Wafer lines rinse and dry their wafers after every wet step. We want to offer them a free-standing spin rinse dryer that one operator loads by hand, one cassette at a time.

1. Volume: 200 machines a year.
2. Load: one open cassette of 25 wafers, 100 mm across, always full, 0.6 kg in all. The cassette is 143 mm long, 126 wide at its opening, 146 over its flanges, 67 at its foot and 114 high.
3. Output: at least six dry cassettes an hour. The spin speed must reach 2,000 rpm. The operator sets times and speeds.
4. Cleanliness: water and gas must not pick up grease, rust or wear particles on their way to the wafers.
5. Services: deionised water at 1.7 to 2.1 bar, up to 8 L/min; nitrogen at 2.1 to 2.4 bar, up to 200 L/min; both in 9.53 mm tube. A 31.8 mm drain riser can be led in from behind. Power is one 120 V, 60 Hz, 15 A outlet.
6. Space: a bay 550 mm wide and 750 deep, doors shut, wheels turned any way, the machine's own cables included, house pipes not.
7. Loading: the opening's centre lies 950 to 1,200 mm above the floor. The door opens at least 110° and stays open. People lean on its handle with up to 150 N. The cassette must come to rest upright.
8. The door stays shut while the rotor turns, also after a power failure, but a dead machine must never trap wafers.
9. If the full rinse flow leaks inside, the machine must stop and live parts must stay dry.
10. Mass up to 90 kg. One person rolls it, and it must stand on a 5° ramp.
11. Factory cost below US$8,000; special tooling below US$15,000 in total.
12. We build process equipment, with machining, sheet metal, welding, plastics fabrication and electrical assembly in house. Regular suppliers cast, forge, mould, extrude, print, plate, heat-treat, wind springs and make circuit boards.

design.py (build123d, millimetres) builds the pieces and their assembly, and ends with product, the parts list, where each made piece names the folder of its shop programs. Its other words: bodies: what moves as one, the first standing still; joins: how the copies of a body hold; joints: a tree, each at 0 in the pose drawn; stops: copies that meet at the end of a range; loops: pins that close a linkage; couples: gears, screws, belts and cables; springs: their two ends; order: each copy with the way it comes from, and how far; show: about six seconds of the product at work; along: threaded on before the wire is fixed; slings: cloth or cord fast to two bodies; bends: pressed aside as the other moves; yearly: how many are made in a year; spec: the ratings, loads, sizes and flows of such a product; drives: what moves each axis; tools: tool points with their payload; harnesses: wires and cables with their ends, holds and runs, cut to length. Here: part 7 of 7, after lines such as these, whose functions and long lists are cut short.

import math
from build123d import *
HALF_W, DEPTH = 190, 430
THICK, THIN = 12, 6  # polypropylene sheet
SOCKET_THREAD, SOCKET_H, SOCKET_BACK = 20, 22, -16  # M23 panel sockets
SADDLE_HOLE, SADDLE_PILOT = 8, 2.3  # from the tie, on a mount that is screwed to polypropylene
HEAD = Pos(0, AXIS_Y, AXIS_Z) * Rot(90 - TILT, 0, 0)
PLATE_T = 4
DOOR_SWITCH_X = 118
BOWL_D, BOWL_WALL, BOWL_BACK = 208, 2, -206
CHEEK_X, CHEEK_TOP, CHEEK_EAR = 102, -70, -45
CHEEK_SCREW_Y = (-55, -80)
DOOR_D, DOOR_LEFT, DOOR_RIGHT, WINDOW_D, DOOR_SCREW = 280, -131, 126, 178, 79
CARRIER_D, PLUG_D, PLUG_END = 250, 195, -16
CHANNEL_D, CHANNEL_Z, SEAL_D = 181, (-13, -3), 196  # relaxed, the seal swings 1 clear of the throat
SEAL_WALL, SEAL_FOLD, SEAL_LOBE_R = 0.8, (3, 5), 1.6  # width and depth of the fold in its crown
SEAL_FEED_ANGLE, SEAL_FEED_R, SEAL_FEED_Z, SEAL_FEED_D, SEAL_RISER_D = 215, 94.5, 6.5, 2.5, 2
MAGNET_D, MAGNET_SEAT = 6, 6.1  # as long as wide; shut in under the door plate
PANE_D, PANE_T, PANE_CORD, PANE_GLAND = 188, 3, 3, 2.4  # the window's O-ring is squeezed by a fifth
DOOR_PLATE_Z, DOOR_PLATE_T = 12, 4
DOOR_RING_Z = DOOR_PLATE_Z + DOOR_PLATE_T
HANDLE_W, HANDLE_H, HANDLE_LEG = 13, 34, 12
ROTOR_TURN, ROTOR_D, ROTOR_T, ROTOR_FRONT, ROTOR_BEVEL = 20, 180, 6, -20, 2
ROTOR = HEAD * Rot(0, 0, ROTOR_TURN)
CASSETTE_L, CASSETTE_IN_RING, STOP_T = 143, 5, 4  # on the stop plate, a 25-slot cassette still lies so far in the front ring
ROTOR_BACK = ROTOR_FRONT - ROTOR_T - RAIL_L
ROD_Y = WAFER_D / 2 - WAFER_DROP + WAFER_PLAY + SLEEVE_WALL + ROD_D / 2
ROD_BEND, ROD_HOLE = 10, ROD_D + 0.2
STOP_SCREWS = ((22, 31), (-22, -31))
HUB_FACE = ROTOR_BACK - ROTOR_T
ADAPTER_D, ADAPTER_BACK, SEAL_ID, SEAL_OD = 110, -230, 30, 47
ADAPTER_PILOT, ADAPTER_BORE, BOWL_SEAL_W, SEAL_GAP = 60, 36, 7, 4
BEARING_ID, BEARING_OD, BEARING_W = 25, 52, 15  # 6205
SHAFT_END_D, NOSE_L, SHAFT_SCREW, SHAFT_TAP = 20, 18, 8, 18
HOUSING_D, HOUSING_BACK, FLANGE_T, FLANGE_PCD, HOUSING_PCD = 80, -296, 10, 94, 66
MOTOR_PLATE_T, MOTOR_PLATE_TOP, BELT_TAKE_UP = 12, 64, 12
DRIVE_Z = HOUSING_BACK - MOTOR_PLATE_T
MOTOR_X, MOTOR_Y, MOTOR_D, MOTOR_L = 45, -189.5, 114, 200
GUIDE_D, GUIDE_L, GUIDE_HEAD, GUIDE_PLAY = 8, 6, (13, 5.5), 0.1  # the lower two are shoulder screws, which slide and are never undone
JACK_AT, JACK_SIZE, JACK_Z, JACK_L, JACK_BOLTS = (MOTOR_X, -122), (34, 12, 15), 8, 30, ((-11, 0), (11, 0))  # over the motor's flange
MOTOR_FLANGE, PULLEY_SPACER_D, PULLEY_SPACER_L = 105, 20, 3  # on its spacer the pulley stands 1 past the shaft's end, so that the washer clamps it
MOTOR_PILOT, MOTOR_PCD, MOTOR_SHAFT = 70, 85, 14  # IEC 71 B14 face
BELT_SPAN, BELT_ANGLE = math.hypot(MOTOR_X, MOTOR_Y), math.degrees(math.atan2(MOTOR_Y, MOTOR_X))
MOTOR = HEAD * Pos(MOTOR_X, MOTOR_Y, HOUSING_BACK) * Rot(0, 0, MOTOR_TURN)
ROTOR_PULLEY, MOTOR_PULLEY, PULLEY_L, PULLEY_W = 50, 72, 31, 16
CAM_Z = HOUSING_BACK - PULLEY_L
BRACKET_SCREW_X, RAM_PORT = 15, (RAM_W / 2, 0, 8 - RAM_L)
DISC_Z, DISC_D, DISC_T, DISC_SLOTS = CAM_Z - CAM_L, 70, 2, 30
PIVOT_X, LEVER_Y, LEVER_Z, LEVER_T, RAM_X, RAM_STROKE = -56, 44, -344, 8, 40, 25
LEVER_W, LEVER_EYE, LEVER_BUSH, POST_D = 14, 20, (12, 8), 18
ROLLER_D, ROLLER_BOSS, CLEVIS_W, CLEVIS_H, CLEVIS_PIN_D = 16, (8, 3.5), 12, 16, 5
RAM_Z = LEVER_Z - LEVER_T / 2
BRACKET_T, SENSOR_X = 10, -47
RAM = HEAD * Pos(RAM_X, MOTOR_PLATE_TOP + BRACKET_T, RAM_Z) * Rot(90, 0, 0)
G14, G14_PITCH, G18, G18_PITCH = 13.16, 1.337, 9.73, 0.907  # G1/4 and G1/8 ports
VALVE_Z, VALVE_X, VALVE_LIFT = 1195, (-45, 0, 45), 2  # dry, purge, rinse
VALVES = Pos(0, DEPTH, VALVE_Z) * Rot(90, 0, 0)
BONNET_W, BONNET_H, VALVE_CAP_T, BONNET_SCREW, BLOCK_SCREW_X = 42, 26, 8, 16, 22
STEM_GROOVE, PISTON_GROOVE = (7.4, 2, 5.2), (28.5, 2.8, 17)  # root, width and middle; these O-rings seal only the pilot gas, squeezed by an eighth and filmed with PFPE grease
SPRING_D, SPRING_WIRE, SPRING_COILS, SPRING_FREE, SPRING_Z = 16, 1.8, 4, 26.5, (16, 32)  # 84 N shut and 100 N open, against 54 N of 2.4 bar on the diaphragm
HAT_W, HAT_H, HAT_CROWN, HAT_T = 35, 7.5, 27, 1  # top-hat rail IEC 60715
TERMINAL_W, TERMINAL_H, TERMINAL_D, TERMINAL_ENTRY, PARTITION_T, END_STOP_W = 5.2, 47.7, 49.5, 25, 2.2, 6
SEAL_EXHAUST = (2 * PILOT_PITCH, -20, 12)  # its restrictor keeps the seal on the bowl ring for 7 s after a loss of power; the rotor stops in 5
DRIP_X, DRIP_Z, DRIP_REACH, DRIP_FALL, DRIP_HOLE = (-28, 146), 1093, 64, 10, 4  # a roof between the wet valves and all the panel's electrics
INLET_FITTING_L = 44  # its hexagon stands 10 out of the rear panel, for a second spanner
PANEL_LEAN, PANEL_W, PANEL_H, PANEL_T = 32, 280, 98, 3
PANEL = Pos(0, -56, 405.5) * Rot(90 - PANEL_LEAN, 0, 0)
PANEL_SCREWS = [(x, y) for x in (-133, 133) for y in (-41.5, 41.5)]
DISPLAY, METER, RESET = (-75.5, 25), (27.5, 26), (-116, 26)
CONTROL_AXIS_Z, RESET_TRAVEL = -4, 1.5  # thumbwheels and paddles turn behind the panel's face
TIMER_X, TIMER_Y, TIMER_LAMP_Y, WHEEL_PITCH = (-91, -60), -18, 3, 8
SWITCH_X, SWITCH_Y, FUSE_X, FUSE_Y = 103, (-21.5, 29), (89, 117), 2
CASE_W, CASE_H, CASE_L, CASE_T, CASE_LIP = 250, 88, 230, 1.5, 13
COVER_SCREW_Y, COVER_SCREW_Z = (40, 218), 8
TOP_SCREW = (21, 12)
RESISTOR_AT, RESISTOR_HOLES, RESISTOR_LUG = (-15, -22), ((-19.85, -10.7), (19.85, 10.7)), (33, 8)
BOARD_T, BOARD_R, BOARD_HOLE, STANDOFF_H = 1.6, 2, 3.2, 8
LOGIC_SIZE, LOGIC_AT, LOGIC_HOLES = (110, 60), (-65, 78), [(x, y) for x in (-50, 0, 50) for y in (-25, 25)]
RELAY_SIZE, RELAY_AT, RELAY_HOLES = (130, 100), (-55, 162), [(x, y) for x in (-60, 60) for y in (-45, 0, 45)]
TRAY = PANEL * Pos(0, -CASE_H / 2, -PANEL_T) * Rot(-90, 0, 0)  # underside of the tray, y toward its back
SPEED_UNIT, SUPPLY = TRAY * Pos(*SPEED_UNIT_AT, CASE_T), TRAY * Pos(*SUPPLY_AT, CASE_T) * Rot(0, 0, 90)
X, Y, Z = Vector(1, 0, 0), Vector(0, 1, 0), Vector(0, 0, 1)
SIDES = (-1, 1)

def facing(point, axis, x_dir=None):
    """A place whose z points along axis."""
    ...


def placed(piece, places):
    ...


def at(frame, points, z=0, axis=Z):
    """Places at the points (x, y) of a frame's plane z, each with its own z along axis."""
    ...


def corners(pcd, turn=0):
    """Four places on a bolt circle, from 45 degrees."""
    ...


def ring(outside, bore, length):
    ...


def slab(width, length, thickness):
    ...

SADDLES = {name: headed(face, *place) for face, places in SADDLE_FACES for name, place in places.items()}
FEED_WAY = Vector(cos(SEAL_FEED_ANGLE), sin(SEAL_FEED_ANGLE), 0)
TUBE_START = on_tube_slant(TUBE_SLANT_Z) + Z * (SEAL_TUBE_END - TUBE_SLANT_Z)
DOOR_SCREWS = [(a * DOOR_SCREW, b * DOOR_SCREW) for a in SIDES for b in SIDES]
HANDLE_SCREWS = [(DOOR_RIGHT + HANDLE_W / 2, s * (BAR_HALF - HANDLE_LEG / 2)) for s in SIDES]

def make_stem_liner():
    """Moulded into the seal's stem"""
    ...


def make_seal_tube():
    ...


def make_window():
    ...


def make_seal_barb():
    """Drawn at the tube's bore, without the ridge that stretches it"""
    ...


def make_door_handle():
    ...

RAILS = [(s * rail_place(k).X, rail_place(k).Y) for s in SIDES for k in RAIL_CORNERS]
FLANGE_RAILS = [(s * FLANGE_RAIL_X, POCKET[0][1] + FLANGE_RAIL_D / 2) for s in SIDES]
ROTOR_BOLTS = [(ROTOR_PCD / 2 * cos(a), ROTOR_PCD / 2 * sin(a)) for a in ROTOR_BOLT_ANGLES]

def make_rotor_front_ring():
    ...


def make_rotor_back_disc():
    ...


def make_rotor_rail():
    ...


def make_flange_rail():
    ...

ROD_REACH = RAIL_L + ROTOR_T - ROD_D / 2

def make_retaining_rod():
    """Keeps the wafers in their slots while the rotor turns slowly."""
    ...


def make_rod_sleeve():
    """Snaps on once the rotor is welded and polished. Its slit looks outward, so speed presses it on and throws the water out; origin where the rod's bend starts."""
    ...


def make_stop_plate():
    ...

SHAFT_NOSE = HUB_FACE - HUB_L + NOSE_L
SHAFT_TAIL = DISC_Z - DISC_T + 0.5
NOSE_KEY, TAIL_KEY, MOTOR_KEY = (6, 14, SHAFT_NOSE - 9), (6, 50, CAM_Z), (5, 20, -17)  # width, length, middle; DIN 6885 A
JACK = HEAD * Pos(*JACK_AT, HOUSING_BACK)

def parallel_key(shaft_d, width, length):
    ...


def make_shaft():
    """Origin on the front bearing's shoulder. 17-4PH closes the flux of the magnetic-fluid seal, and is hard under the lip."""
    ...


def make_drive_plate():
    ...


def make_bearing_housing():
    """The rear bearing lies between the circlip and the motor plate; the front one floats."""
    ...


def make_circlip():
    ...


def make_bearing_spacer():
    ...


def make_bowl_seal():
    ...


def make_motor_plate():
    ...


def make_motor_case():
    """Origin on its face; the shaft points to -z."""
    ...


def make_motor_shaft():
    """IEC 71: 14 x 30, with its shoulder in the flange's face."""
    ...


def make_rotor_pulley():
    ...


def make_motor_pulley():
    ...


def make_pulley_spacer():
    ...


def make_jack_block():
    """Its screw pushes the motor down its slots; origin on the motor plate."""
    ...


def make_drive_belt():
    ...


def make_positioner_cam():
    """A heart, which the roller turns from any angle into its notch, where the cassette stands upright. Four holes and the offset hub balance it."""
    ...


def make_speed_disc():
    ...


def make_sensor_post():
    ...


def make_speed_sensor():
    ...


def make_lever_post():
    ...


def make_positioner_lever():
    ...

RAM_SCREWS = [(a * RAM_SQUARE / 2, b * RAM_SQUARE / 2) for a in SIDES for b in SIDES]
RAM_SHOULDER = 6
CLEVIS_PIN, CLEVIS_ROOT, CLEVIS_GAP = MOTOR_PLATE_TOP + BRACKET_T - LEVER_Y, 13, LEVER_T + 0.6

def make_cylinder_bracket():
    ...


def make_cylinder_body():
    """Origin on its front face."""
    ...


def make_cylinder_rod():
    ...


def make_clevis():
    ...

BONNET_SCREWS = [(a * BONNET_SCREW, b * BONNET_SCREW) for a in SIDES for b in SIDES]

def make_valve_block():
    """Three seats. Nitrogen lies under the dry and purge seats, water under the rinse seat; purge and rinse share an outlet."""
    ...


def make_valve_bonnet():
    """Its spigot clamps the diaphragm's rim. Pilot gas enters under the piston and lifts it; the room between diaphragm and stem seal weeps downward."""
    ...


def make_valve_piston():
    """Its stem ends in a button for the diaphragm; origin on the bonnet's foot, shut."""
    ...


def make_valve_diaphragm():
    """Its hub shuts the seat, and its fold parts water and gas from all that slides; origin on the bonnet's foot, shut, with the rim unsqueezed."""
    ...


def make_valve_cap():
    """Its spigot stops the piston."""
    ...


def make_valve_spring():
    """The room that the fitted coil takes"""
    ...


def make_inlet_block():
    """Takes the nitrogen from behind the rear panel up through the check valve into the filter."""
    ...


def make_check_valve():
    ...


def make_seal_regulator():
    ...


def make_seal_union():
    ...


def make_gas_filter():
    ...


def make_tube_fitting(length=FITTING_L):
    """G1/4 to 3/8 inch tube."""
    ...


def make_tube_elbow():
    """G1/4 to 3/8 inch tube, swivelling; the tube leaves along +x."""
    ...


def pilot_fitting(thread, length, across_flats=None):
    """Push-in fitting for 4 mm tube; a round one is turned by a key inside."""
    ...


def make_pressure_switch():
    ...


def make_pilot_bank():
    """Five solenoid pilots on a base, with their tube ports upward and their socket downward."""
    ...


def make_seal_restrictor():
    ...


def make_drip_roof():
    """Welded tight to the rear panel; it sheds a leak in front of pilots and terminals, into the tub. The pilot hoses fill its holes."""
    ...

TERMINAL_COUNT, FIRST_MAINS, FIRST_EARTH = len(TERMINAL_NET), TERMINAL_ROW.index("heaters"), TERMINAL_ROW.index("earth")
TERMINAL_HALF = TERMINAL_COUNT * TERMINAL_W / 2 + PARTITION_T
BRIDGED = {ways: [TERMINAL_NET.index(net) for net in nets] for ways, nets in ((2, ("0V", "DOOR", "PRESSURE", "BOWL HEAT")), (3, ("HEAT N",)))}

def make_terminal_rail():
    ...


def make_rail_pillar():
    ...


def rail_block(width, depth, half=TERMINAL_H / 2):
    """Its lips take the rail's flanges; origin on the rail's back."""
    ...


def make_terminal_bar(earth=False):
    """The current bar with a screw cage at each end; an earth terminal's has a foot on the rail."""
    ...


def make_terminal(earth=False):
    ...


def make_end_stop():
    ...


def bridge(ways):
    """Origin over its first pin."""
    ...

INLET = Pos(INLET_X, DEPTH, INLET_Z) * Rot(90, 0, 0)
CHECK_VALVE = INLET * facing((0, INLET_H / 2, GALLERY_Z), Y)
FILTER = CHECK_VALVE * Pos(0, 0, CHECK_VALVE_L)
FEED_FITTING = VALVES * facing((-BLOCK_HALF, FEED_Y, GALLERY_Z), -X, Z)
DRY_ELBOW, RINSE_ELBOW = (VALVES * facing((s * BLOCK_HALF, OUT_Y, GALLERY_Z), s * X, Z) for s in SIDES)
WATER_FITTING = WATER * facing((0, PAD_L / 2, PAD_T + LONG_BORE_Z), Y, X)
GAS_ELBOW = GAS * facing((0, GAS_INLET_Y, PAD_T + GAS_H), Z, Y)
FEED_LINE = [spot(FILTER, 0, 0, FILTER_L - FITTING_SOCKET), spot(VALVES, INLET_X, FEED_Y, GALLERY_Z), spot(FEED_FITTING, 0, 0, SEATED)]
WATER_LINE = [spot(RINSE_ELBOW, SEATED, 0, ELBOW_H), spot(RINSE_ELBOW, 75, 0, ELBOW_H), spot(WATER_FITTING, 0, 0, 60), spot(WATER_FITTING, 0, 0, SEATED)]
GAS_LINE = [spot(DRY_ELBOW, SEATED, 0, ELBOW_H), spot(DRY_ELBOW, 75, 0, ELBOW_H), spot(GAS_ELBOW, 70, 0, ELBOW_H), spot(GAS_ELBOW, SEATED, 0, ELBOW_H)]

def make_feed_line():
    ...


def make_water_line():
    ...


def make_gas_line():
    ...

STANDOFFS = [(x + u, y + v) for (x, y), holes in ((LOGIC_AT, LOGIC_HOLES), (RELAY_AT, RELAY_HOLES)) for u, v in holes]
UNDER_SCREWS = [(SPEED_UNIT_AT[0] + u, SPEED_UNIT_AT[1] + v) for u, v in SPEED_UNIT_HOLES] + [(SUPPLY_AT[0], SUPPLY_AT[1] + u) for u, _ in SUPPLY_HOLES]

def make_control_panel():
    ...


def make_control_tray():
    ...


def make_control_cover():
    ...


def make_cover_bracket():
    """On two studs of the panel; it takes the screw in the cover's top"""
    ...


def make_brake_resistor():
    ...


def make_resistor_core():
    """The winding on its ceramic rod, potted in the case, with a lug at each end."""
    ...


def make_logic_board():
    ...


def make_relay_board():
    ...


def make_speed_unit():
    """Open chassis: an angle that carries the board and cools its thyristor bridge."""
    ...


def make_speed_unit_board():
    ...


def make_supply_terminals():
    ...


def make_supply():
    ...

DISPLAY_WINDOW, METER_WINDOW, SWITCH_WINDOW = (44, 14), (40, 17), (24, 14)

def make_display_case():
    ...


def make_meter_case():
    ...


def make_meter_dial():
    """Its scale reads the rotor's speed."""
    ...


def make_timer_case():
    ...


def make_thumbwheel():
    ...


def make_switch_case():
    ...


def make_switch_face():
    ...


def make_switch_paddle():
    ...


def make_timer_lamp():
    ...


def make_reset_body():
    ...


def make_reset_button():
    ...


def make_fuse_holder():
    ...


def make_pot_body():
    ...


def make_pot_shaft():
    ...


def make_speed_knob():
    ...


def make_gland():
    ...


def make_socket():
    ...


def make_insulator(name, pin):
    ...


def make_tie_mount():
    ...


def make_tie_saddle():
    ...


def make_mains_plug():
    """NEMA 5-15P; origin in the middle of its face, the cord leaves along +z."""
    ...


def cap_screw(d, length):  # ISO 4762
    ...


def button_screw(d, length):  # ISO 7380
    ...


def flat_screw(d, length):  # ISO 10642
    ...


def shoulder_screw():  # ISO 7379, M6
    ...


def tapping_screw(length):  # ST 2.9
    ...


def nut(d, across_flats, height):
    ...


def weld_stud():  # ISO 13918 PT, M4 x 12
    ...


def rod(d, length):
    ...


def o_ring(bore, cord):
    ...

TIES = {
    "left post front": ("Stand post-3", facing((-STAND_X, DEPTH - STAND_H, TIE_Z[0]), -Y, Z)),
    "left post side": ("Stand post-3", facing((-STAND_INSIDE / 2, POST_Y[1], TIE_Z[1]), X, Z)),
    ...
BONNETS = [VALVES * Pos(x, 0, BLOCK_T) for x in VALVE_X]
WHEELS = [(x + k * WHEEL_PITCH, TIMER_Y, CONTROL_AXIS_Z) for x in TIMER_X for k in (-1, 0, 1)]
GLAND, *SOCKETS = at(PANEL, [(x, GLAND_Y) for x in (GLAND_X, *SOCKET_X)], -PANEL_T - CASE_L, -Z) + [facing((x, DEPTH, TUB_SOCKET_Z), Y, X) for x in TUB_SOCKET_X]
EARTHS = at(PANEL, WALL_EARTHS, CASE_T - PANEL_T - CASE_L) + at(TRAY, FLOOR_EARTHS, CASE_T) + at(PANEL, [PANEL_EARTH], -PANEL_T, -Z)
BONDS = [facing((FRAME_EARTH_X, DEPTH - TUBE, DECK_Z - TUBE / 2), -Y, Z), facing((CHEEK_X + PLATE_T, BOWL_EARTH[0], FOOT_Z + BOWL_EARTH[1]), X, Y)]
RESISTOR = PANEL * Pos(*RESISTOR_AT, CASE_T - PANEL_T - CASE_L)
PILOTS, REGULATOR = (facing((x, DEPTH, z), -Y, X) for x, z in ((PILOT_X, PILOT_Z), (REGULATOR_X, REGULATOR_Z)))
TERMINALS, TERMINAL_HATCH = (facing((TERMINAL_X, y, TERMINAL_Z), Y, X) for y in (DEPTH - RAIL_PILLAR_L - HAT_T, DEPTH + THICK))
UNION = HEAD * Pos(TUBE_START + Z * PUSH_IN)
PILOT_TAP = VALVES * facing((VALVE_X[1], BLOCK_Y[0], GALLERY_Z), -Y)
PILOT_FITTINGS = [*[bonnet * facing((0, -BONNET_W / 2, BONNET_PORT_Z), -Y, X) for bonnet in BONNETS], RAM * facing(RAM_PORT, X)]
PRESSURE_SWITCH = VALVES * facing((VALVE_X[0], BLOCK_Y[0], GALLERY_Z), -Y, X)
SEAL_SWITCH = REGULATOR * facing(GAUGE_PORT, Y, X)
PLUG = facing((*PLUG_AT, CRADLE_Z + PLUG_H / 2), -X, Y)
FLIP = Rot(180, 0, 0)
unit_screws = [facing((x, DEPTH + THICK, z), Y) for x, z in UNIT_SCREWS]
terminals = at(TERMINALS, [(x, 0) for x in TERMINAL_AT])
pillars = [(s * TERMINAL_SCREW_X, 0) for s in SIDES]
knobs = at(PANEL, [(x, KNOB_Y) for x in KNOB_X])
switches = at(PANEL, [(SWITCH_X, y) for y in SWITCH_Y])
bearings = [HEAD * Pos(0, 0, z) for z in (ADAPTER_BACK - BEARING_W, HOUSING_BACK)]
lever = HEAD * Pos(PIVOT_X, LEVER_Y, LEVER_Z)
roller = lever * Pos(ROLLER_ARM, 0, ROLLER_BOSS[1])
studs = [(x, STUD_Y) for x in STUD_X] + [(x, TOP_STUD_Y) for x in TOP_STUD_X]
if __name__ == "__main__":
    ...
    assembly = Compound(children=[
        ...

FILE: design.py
        HEAD * Pos(FEED_WAY * SEAL_FEED_R + Z * (CHANNEL_Z[1] - SEAL_WALL)) * make_stem_liner(),  # Stem liner-1
        HEAD * Pos(TUBE_START) * make_seal_tube(),  # Seal tube-1
        UNION * make_seal_union(),  # Seal union-1
        HEAD * Pos(0, 0, DOOR_PLATE_Z - PANE_T) * make_window(),  # Window-1
        HEAD * Pos(0, 0, DOOR_PLATE_Z - PANE_T - PANE_GLAND / 2) * o_ring(WINDOW_D, PANE_CORD),  # Window O-ring-1
        HEAD * facing(FEED_WAY * CARRIER_D / 2 + Z * SEAL_FEED_Z, FEED_WAY, Z.cross(FEED_WAY)) * make_seal_barb(),  # Seal barb-1
        HEAD * Pos(DOOR_SWITCH_X, 0, DOOR_PLATE_Z - MAGNET_SEAT) * rod(MAGNET_D, MAGNET_D),  # Door magnet-1
        *placed(flat_screw(4, 25), at(HEAD, DOOR_SCREWS, DOOR_RING_Z + THICK)),  # Door screw
        HEAD * Pos(DOOR_RIGHT + HANDLE_W / 2, 0, DOOR_RING_Z) * make_door_handle(),  # Door handle-1
        *placed(button_screw(4, 12), at(HEAD, HANDLE_SCREWS, DOOR_PLATE_Z, -Z)),  # Handle screw

        ROTOR * Pos(0, 0, ROTOR_FRONT - ROTOR_T) * make_rotor_front_ring(),  # Rotor front ring-1
        ROTOR * Pos(0, 0, HUB_FACE) * make_rotor_back_disc(),  # Rotor back disc-1
        *placed(make_rotor_rail(), at(ROTOR, RAILS, HUB_FACE)),  # Rotor rail
        *placed(make_flange_rail(), at(ROTOR, FLANGE_RAILS, HUB_FACE)),  # Flange rail
        ROTOR * Pos(0, ROD_Y, HUB_FACE) * make_retaining_rod(),  # Retaining rod-1
        ROTOR * Pos(0, ROD_Y, HUB_FACE + ROD_REACH - ROD_BEND) * make_rod_sleeve(),  # Rod sleeve-1
        *placed(flat_screw(6, 16), at(ROTOR, ROTOR_BOLTS, ROTOR_BACK)),  # Rotor bolt
        ROTOR * Pos(0, 0, ROTOR_BACK) * make_stop_plate(),  # Stop plate-1
        *placed(flat_screw(4, 8), at(ROTOR, STOP_SCREWS, ROTOR_BACK + STOP_T)),  # Stop screw
        ROTOR * Pos(0, 0, HUB_FACE) * make_drive_plate(),  # Drive plate-1
        ROTOR * Pos(0, 0, ADAPTER_BACK) * make_shaft(),  # Shaft-1
        ROTOR * Pos(0, 0, NOSE_KEY[2]) * parallel_key(SHAFT_END_D, *NOSE_KEY[:2]),  # Nose key-1
        ROTOR * Pos(0, 0, TAIL_KEY[2]) * parallel_key(SHAFT_END_D, *TAIL_KEY[:2]),  # Tail key-1
        *placed(ring(24, 8.4, 2), [ROTOR * Pos(0, 0, SHAFT_NOSE + 0.5), ROTOR * Pos(0, 0, SHAFT_TAIL - 0.5) * FLIP]),  # Shaft washer
        *placed(button_screw(SHAFT_SCREW, 16), [ROTOR * Pos(0, 0, SHAFT_NOSE + 2.5), ROTOR * Pos(0, 0, SHAFT_TAIL - 2.5) * FLIP]),  # Shaft screw
        HEAD * Pos(0, 0, BOWL_BACK - BOWL_SEAL_W) * make_bowl_seal(),  # Bowl seal-1
        HEAD * Pos(0, 0, ADAPTER_BACK + 3) * ring(SEAL_OD + 0.06, SEAL_ID + 0.2, 10),  # Magnetic seal-1
        HEAD * Pos(0, 0, ADAPTER_BACK) * make_bearing_housing(),  # Bearing housing-1
        *placed(cap_screw(6, 20), at(HEAD, corners(FLANGE_PCD), ADAPTER_BACK - FLANGE_T, -Z)),  # Housing screw
        *placed(ring(33.6, BEARING_ID, BEARING_W), bearings),  # Bearing inner ring
        *placed(ring(BEARING_OD, 34, BEARING_W), bearings),  # Bearing outer ring
        HEAD * Pos(0, 0, HOUSING_BACK + BEARING_W) * make_bearing_spacer(),  # Bearing spacer-1
        HEAD * Pos(0, 0, HOUSING_BACK + BEARING_W) * make_circlip(),  # Bearing circlip-1
        HEAD * Pos(0, 0, DRIVE_Z) * make_motor_plate(),  # Motor plate-1
        *placed(cap_screw(6, 16), at(HEAD, corners(HOUSING_PCD), DRIVE_Z + 6, -Z)),  # Plate screw

        *placed(cap_screw(6, 16), [HEAD * facing((s * (CHEEK_X + PLATE_T), y, DRIVE_Z + MOTOR_PLATE_T / 2), s * X) for s in SIDES for y in CHEEK_SCREW_Y]),  # Cheek screw
        MOTOR * make_motor_case(),  # Motor case-1
        MOTOR * make_motor_shaft(),  # Motor shaft-1
        *placed(cap_screw(6, 16), at(MOTOR, corners(MOTOR_PCD)[:2], -6, -Z)),  # Motor screw
        *placed(shoulder_screw(), at(MOTOR, corners(MOTOR_PCD)[2:], -GUIDE_L, -Z)),  # Guide screw
        JACK * make_jack_block(),  # Jack block-1
        *placed(cap_screw(5, 25), at(JACK, JACK_BOLTS, JACK_SIZE[2])),  # Jack bolt
        JACK * facing((0, MOTOR_Y + MOTOR_FLANGE / 2 + JACK_L - JACK_AT[1], JACK_Z), Y) * cap_screw(6, JACK_L),  # Jack screw-1
        MOTOR * FLIP * make_pulley_spacer(),  # Pulley spacer-1
        MOTOR * Pos(0, 0, MOTOR_KEY[2]) * parallel_key(MOTOR_SHAFT, *MOTOR_KEY[:2]),  # Motor key-1
        MOTOR * make_motor_pulley(),  # Motor pulley-1
        MOTOR * Pos(0, 0, -PULLEY_L) * FLIP * ring(20, 5.3, 2),  # Pulley washer-1
        MOTOR * Pos(0, 0, -PULLEY_L - 2) * FLIP * cap_screw(5, 12),  # Pulley screw-1
        ROTOR * Pos(0, 0, HOUSING_BACK) * make_rotor_pulley(),  # Rotor pulley-1
        HEAD * Pos(0, 0, CAM_Z + PULLEY_W / 2) * Rot(0, 0, BELT_ANGLE) * make_drive_belt(),  # Drive belt-1
        ROTOR * Pos(0, 0, CAM_Z) * make_positioner_cam(),  # Positioner cam-1
        ROTOR * Pos(0, 0, DISC_Z) * make_speed_disc(),  # Speed disc-1
        HEAD * Pos(SENSOR_X, 0, DRIVE_Z) * FLIP * make_sensor_post(),  # Sensor post-1
        HEAD * Pos(SENSOR_X, 0, DISC_Z) * make_speed_sensor(),  # Speed sensor-1
        HEAD * Pos(SENSOR_X, 0, DISC_Z - 8) * FLIP * cap_screw(5, 65),  # Sensor screw-1
        HEAD * Pos(PIVOT_X, LEVER_Y, DRIVE_Z) * make_lever_post(),  # Lever post-1
        lever * make_positioner_lever(),  # Positioner lever-1
        lever * FLIP * ring(LEVER_BUSH[0] + 0.04, LEVER_BUSH[1], LEVER_T),  # Lever bush-1
        lever * Pos(0, 0, -LEVER_T - 0.2) * FLIP * ring(15, 5.3, 1.2),  # Lever washer-1
        lever * Pos(0, 0, -LEVER_T - 1.4) * FLIP * cap_screw(5, 55),  # Lever screw-1
        roller * ring(8.5, 5, 5),  # Roller inner ring-1
        roller * ring(ROLLER_D, 8.9, 5),  # Roller outer ring-1
        roller * Pos(0, 0, 5) * cap_screw(5, 16),  # Roller screw-1
        RAM * make_cylinder_bracket(),  # Cylinder bracket-1
        *placed(cap_screw(5, 20), at(RAM, [(s * BRACKET_SCREW_X, DRIVE_Z + MOTOR_PLATE_T / 2 - RAM_Z) for s in SIDES], 0, -Z)),  # Bracket screw
        RAM * make_cylinder_body(),  # Cylinder body-1
        RAM * make_cylinder_rod(),  # Cylinder rod-1
        *placed(button_screw(6, 20), at(RAM, RAM_SCREWS, BRACKET_T)),  # Cylinder screw
        RAM * Pos(0, 0, RAM_SHOULDER) * make_clevis(),  # Clevis-1
        RAM * facing((0, -CLEVIS_H / 2, CLEVIS_PIN), Y) * ring(CLEVIS_PIN_D + 0.04, 3, CLEVIS_H),  # Clevis pin-1

        VALVES * make_valve_block(),  # Valve block-1
        *placed(make_valve_diaphragm(), BONNETS),  # Valve diaphragm
        *placed(make_valve_bonnet(), BONNETS),  # Valve bonnet
        *placed(make_valve_piston(), BONNETS),  # Valve piston
        *placed(o_ring(7.2, 1.5), [bonnet * Pos(0, 0, STEM_GROOVE[2]) for bonnet in BONNETS]),  # Stem O-ring
        *placed(o_ring(28, 2), [bonnet * Pos(0, 0, PISTON_GROOVE[2]) for bonnet in BONNETS]),  # Piston O-ring
        *placed(make_valve_spring(), [bonnet * Pos(0, 0, SPRING_Z[0]) for bonnet in BONNETS]),  # Valve spring
        *placed(make_valve_cap(), [bonnet * Pos(0, 0, BONNET_H) for bonnet in BONNETS]),  # Valve cap
        *placed(cap_screw(4, 45), [place for bonnet in BONNETS for place in at(bonnet, BONNET_SCREWS, BONNET_H + VALVE_CAP_T)]),  # Bonnet screw
        *placed(pilot_fitting(5, 4), PILOT_FITTINGS[:3]),  # Pilot fitting
        PILOT_FITTINGS[3] * pilot_fitting(G18, 6, 13),  # Cylinder fitting-1
        PILOT_TAP * pilot_fitting(G18, 6, 13),  # Pilot feed fitting-1
        PRESSURE_SWITCH * make_pressure_switch(),  # Pressure switch-1
        INLET * make_inlet_block(),  # Inlet block-1
        CHECK_VALVE * make_check_valve(),  # Check valve-1
        FILTER * make_gas_filter(),  # Gas filter-1
        *placed(make_tube_fitting(INLET_FITTING_L), [VALVES * Pos(VALVE_X[2], 0, 0) * FLIP, INLET * FLIP]),  # Inlet fitting
        *placed(make_tube_fitting(), [FEED_FITTING, WATER_FITTING]),  # Tube fitting
        *placed(make_tube_elbow(), [DRY_ELBOW, RINSE_ELBOW, GAS_ELBOW]),  # Tube elbow
        Pos(FEED_LINE[0]) * make_feed_line(),  # Feed line-1
        Pos(WATER_LINE[0]) * make_water_line(),  # Water line-1
        Pos(GAS_LINE[0]) * make_gas_line(),  # Gas line-1
        PILOTS * make_pilot_bank(),  # Pilot bank-1
        PILOTS * facing(SEAL_EXHAUST, -Y) * make_seal_restrictor(),  # Seal restrictor-1
        REGULATOR * make_seal_regulator(),  # Seal regulator-1
        SEAL_SWITCH * make_pressure_switch(),  # Seal switch-1
        Pos(0, DEPTH, DRIP_Z) * make_drip_roof(),  # Drip roof-1
        TERMINALS * make_terminal_rail(),  # Terminal rail-1
        *placed(make_rail_pillar(), at(TERMINALS, pillars, HAT_T)),  # Rail pillar
        *placed(button_screw(5, 10), at(TERMINALS, pillars, 0, -Z)),  # Rail screw
        *placed(make_terminal(), terminals[:FIRST_EARTH]),  # Rail terminal
        *placed(make_terminal_bar(), terminals[:FIRST_EARTH]),  # Terminal bar
        *placed(make_terminal(earth=True), terminals[FIRST_EARTH:]),  # Earth terminal
        *placed(make_terminal_bar(earth=True), terminals[FIRST_EARTH:]),  # Earth terminal bar
        *placed(rail_block(PARTITION_T, TERMINAL_D + 3, TERMINAL_H / 2 + 2), [terminals[k - 1] * Pos((TERMINAL_W + PARTITION_T) / 2, 0) for k in (FIRST_MAINS, TERMINAL_COUNT)]),  # Terminal partition
        *placed(make_end_stop(), at(TERMINALS, [(s * (TERMINAL_HALF + END_STOP_W / 2), 0) for s in SIDES])),  # End stop
        *placed(bridge(2), [terminals[k] * Pos(0, 0, TERMINAL_D) for k in BRIDGED[2]]),  # Terminal bridge
        terminals[BRIDGED[3][0]] * Pos(0, 0, TERMINAL_D) * bridge(3),  # Neutral bridge-1
        *placed(button_screw(5, 25), unit_screws[:4]),  # Block screw
        *placed(button_screw(5, 20), unit_screws[4:]),  # Unit screw

        PANEL * make_control_panel(),  # Control panel-1
        *placed(button_screw(3, 12), at(PANEL, PANEL_SCREWS)),  # Panel screw
        TRAY * make_control_tray(),  # Control tray-1
        TRAY * Pos(0, 0, CASE_H) * make_control_cover(),  # Control cover-1
        *placed(tapping_screw(6.5), [TRAY * facing((s * CASE_W / 2, y, COVER_SCREW_Z), s * X) for s in SIDES for y in COVER_SCREW_Y] + at(TRAY, [TOP_SCREW], CASE_H)),  # Cover screw
        TRAY * Pos(0, 0, CASE_H - CASE_T) * make_cover_bracket(),  # Cover bracket-1
        *placed(rod(3, 6), at(PANEL, studs, -PANEL_T, -Z)),  # Panel stud
        *placed(nut(3, 5.5, 2.4), at(PANEL, studs, -PANEL_T - CASE_T, -Z)),  # Stud nut
        RESISTOR * make_brake_resistor(),  # Brake resistor-1
        RESISTOR * make_resistor_core(),  # Resistor core-1
        *placed(button_screw(3, 8), at(RESISTOR, RESISTOR_HOLES, 2)),  # Resistor screw
        *placed(nut(3, 5.5, 2.4), at(RESISTOR, RESISTOR_HOLES, -CASE_T, -Z)),  # Resistor nut
        *placed(ring(4.2, 3, STANDOFF_H), at(TRAY, STANDOFFS)),  # Standoff
        TRAY * Pos(*LOGIC_AT, STANDOFF_H) * make_logic_board(),  # Logic board-1
        TRAY * Pos(*RELAY_AT, STANDOFF_H) * make_relay_board(),  # Relay board-1
        *placed(button_screw(3, 6), at(TRAY, STANDOFFS, STANDOFF_H + BOARD_T)),  # Board screw
        SPEED_UNIT * make_speed_unit(),  # Speed unit-1
        SPEED_UNIT * make_speed_unit_board(),  # Speed unit board-1
        SUPPLY * make_supply(),  # Supply-1
        SUPPLY * make_supply_terminals(),  # Supply terminals-1
        *placed(button_screw(3, 5), at(TRAY, UNDER_SCREWS[:4], 0, -Z)),  # Chassis screw
        *placed(button_screw(3, 4), at(TRAY, UNDER_SCREWS[4:], 0, -Z)),  # Under screw
        GLAND * make_gland(),  # Gland-1
        GLAND * Pos(0, 0, -CASE_T) * FLIP * nut(16, 22, 5),  # Gland nut-1
        *placed(make_socket(), SOCKETS[::2]),  # Power socket
        *placed(make_socket(), SOCKETS[1::2]),  # Control socket
        *placed(make_insulator("Power", 2), SOCKETS[::2]),  # Power insulator
        *placed(make_insulator("Control", 1), SOCKETS[1::2]),  # Control insulator
        *placed(nut(SOCKET_THREAD, 24, 3), [socket * Pos(0, 0, -wall) * FLIP for socket, wall in zip(SOCKETS, (CASE_T, CASE_T, THIN, THIN))]),  # Socket nut
        *placed(weld_stud(), EARTHS),  # Earth stud
        *placed(nut(4, 7, 3.2), [stud * Pos(0, 0, 2) for stud in EARTHS + BONDS]),  # Earth nut
        PLUG * make_mains_plug(),  # Mains plug-1
        *placed(make_tie_mount(), [place for _, place in TIES.values()]),  # Tie mount
        *placed(make_tie_saddle(), SADDLES.values()),  # Tie saddle
        *placed(tapping_screw(6.5), [place * Pos(0, SADDLE_HOLE, 1.5) for place in SADDLES.values()]),  # Saddle screw
        PANEL * Pos(*DISPLAY) * make_display_case(),  # Display case-1
        PANEL * Pos(*DISPLAY, 0.5) * slab(*DISPLAY_WINDOW, 1),  # Display lens-1
        PANEL * Pos(*METER) * make_meter_case(),  # Meter case-1
        PANEL * Pos(*METER, 0.5) * make_meter_dial(),  # Meter dial-1
        PANEL * Pos(*METER, 1.5) * slab(*METER_WINDOW, 0.5),  # Meter lens-1
        *placed(make_timer_case(), at(PANEL, [(x, TIMER_Y) for x in TIMER_X])),  # Timer case
        *placed(make_thumbwheel(), [PANEL * facing(wheel, X) for wheel in WHEELS]),  # Thumbwheel
        *placed(make_timer_lamp(), at(PANEL, [(x, TIMER_LAMP_Y) for x in TIMER_X])),  # Timer lamp
        PANEL * Pos(*RESET) * make_reset_body(),  # Reset body-1
        PANEL * Pos(*RESET) * make_reset_button(),  # Reset button-1
        *placed(make_switch_case(), switches),  # Switch case
        *placed(make_switch_face(), [switch * Pos(0, 0, 0.5) for switch in switches]),  # Switch face
        *placed(make_switch_paddle(), [switch * Pos(0, 0, CONTROL_AXIS_Z) for switch in switches]),  # Switch paddle
        PANEL * Pos(FUSE_X[0], FUSE_Y) * make_fuse_holder(),  # Drive fuse-1
        PANEL * Pos(FUSE_X[1], FUSE_Y) * make_fuse_holder(),  # Heater fuse-1
        *placed(make_pot_body(), [knob * Pos(0, 0, -PANEL_T) for knob in knobs]),  # Pot body
        *placed(make_pot_shaft(), [knob * Pos(0, 0, -PANEL_T) for knob in knobs]),  # Pot shaft
        *placed(nut(7, 10, 2.5), knobs),  # Pot nut
        *placed(make_speed_knob(), knobs),  # Speed knob
    ])
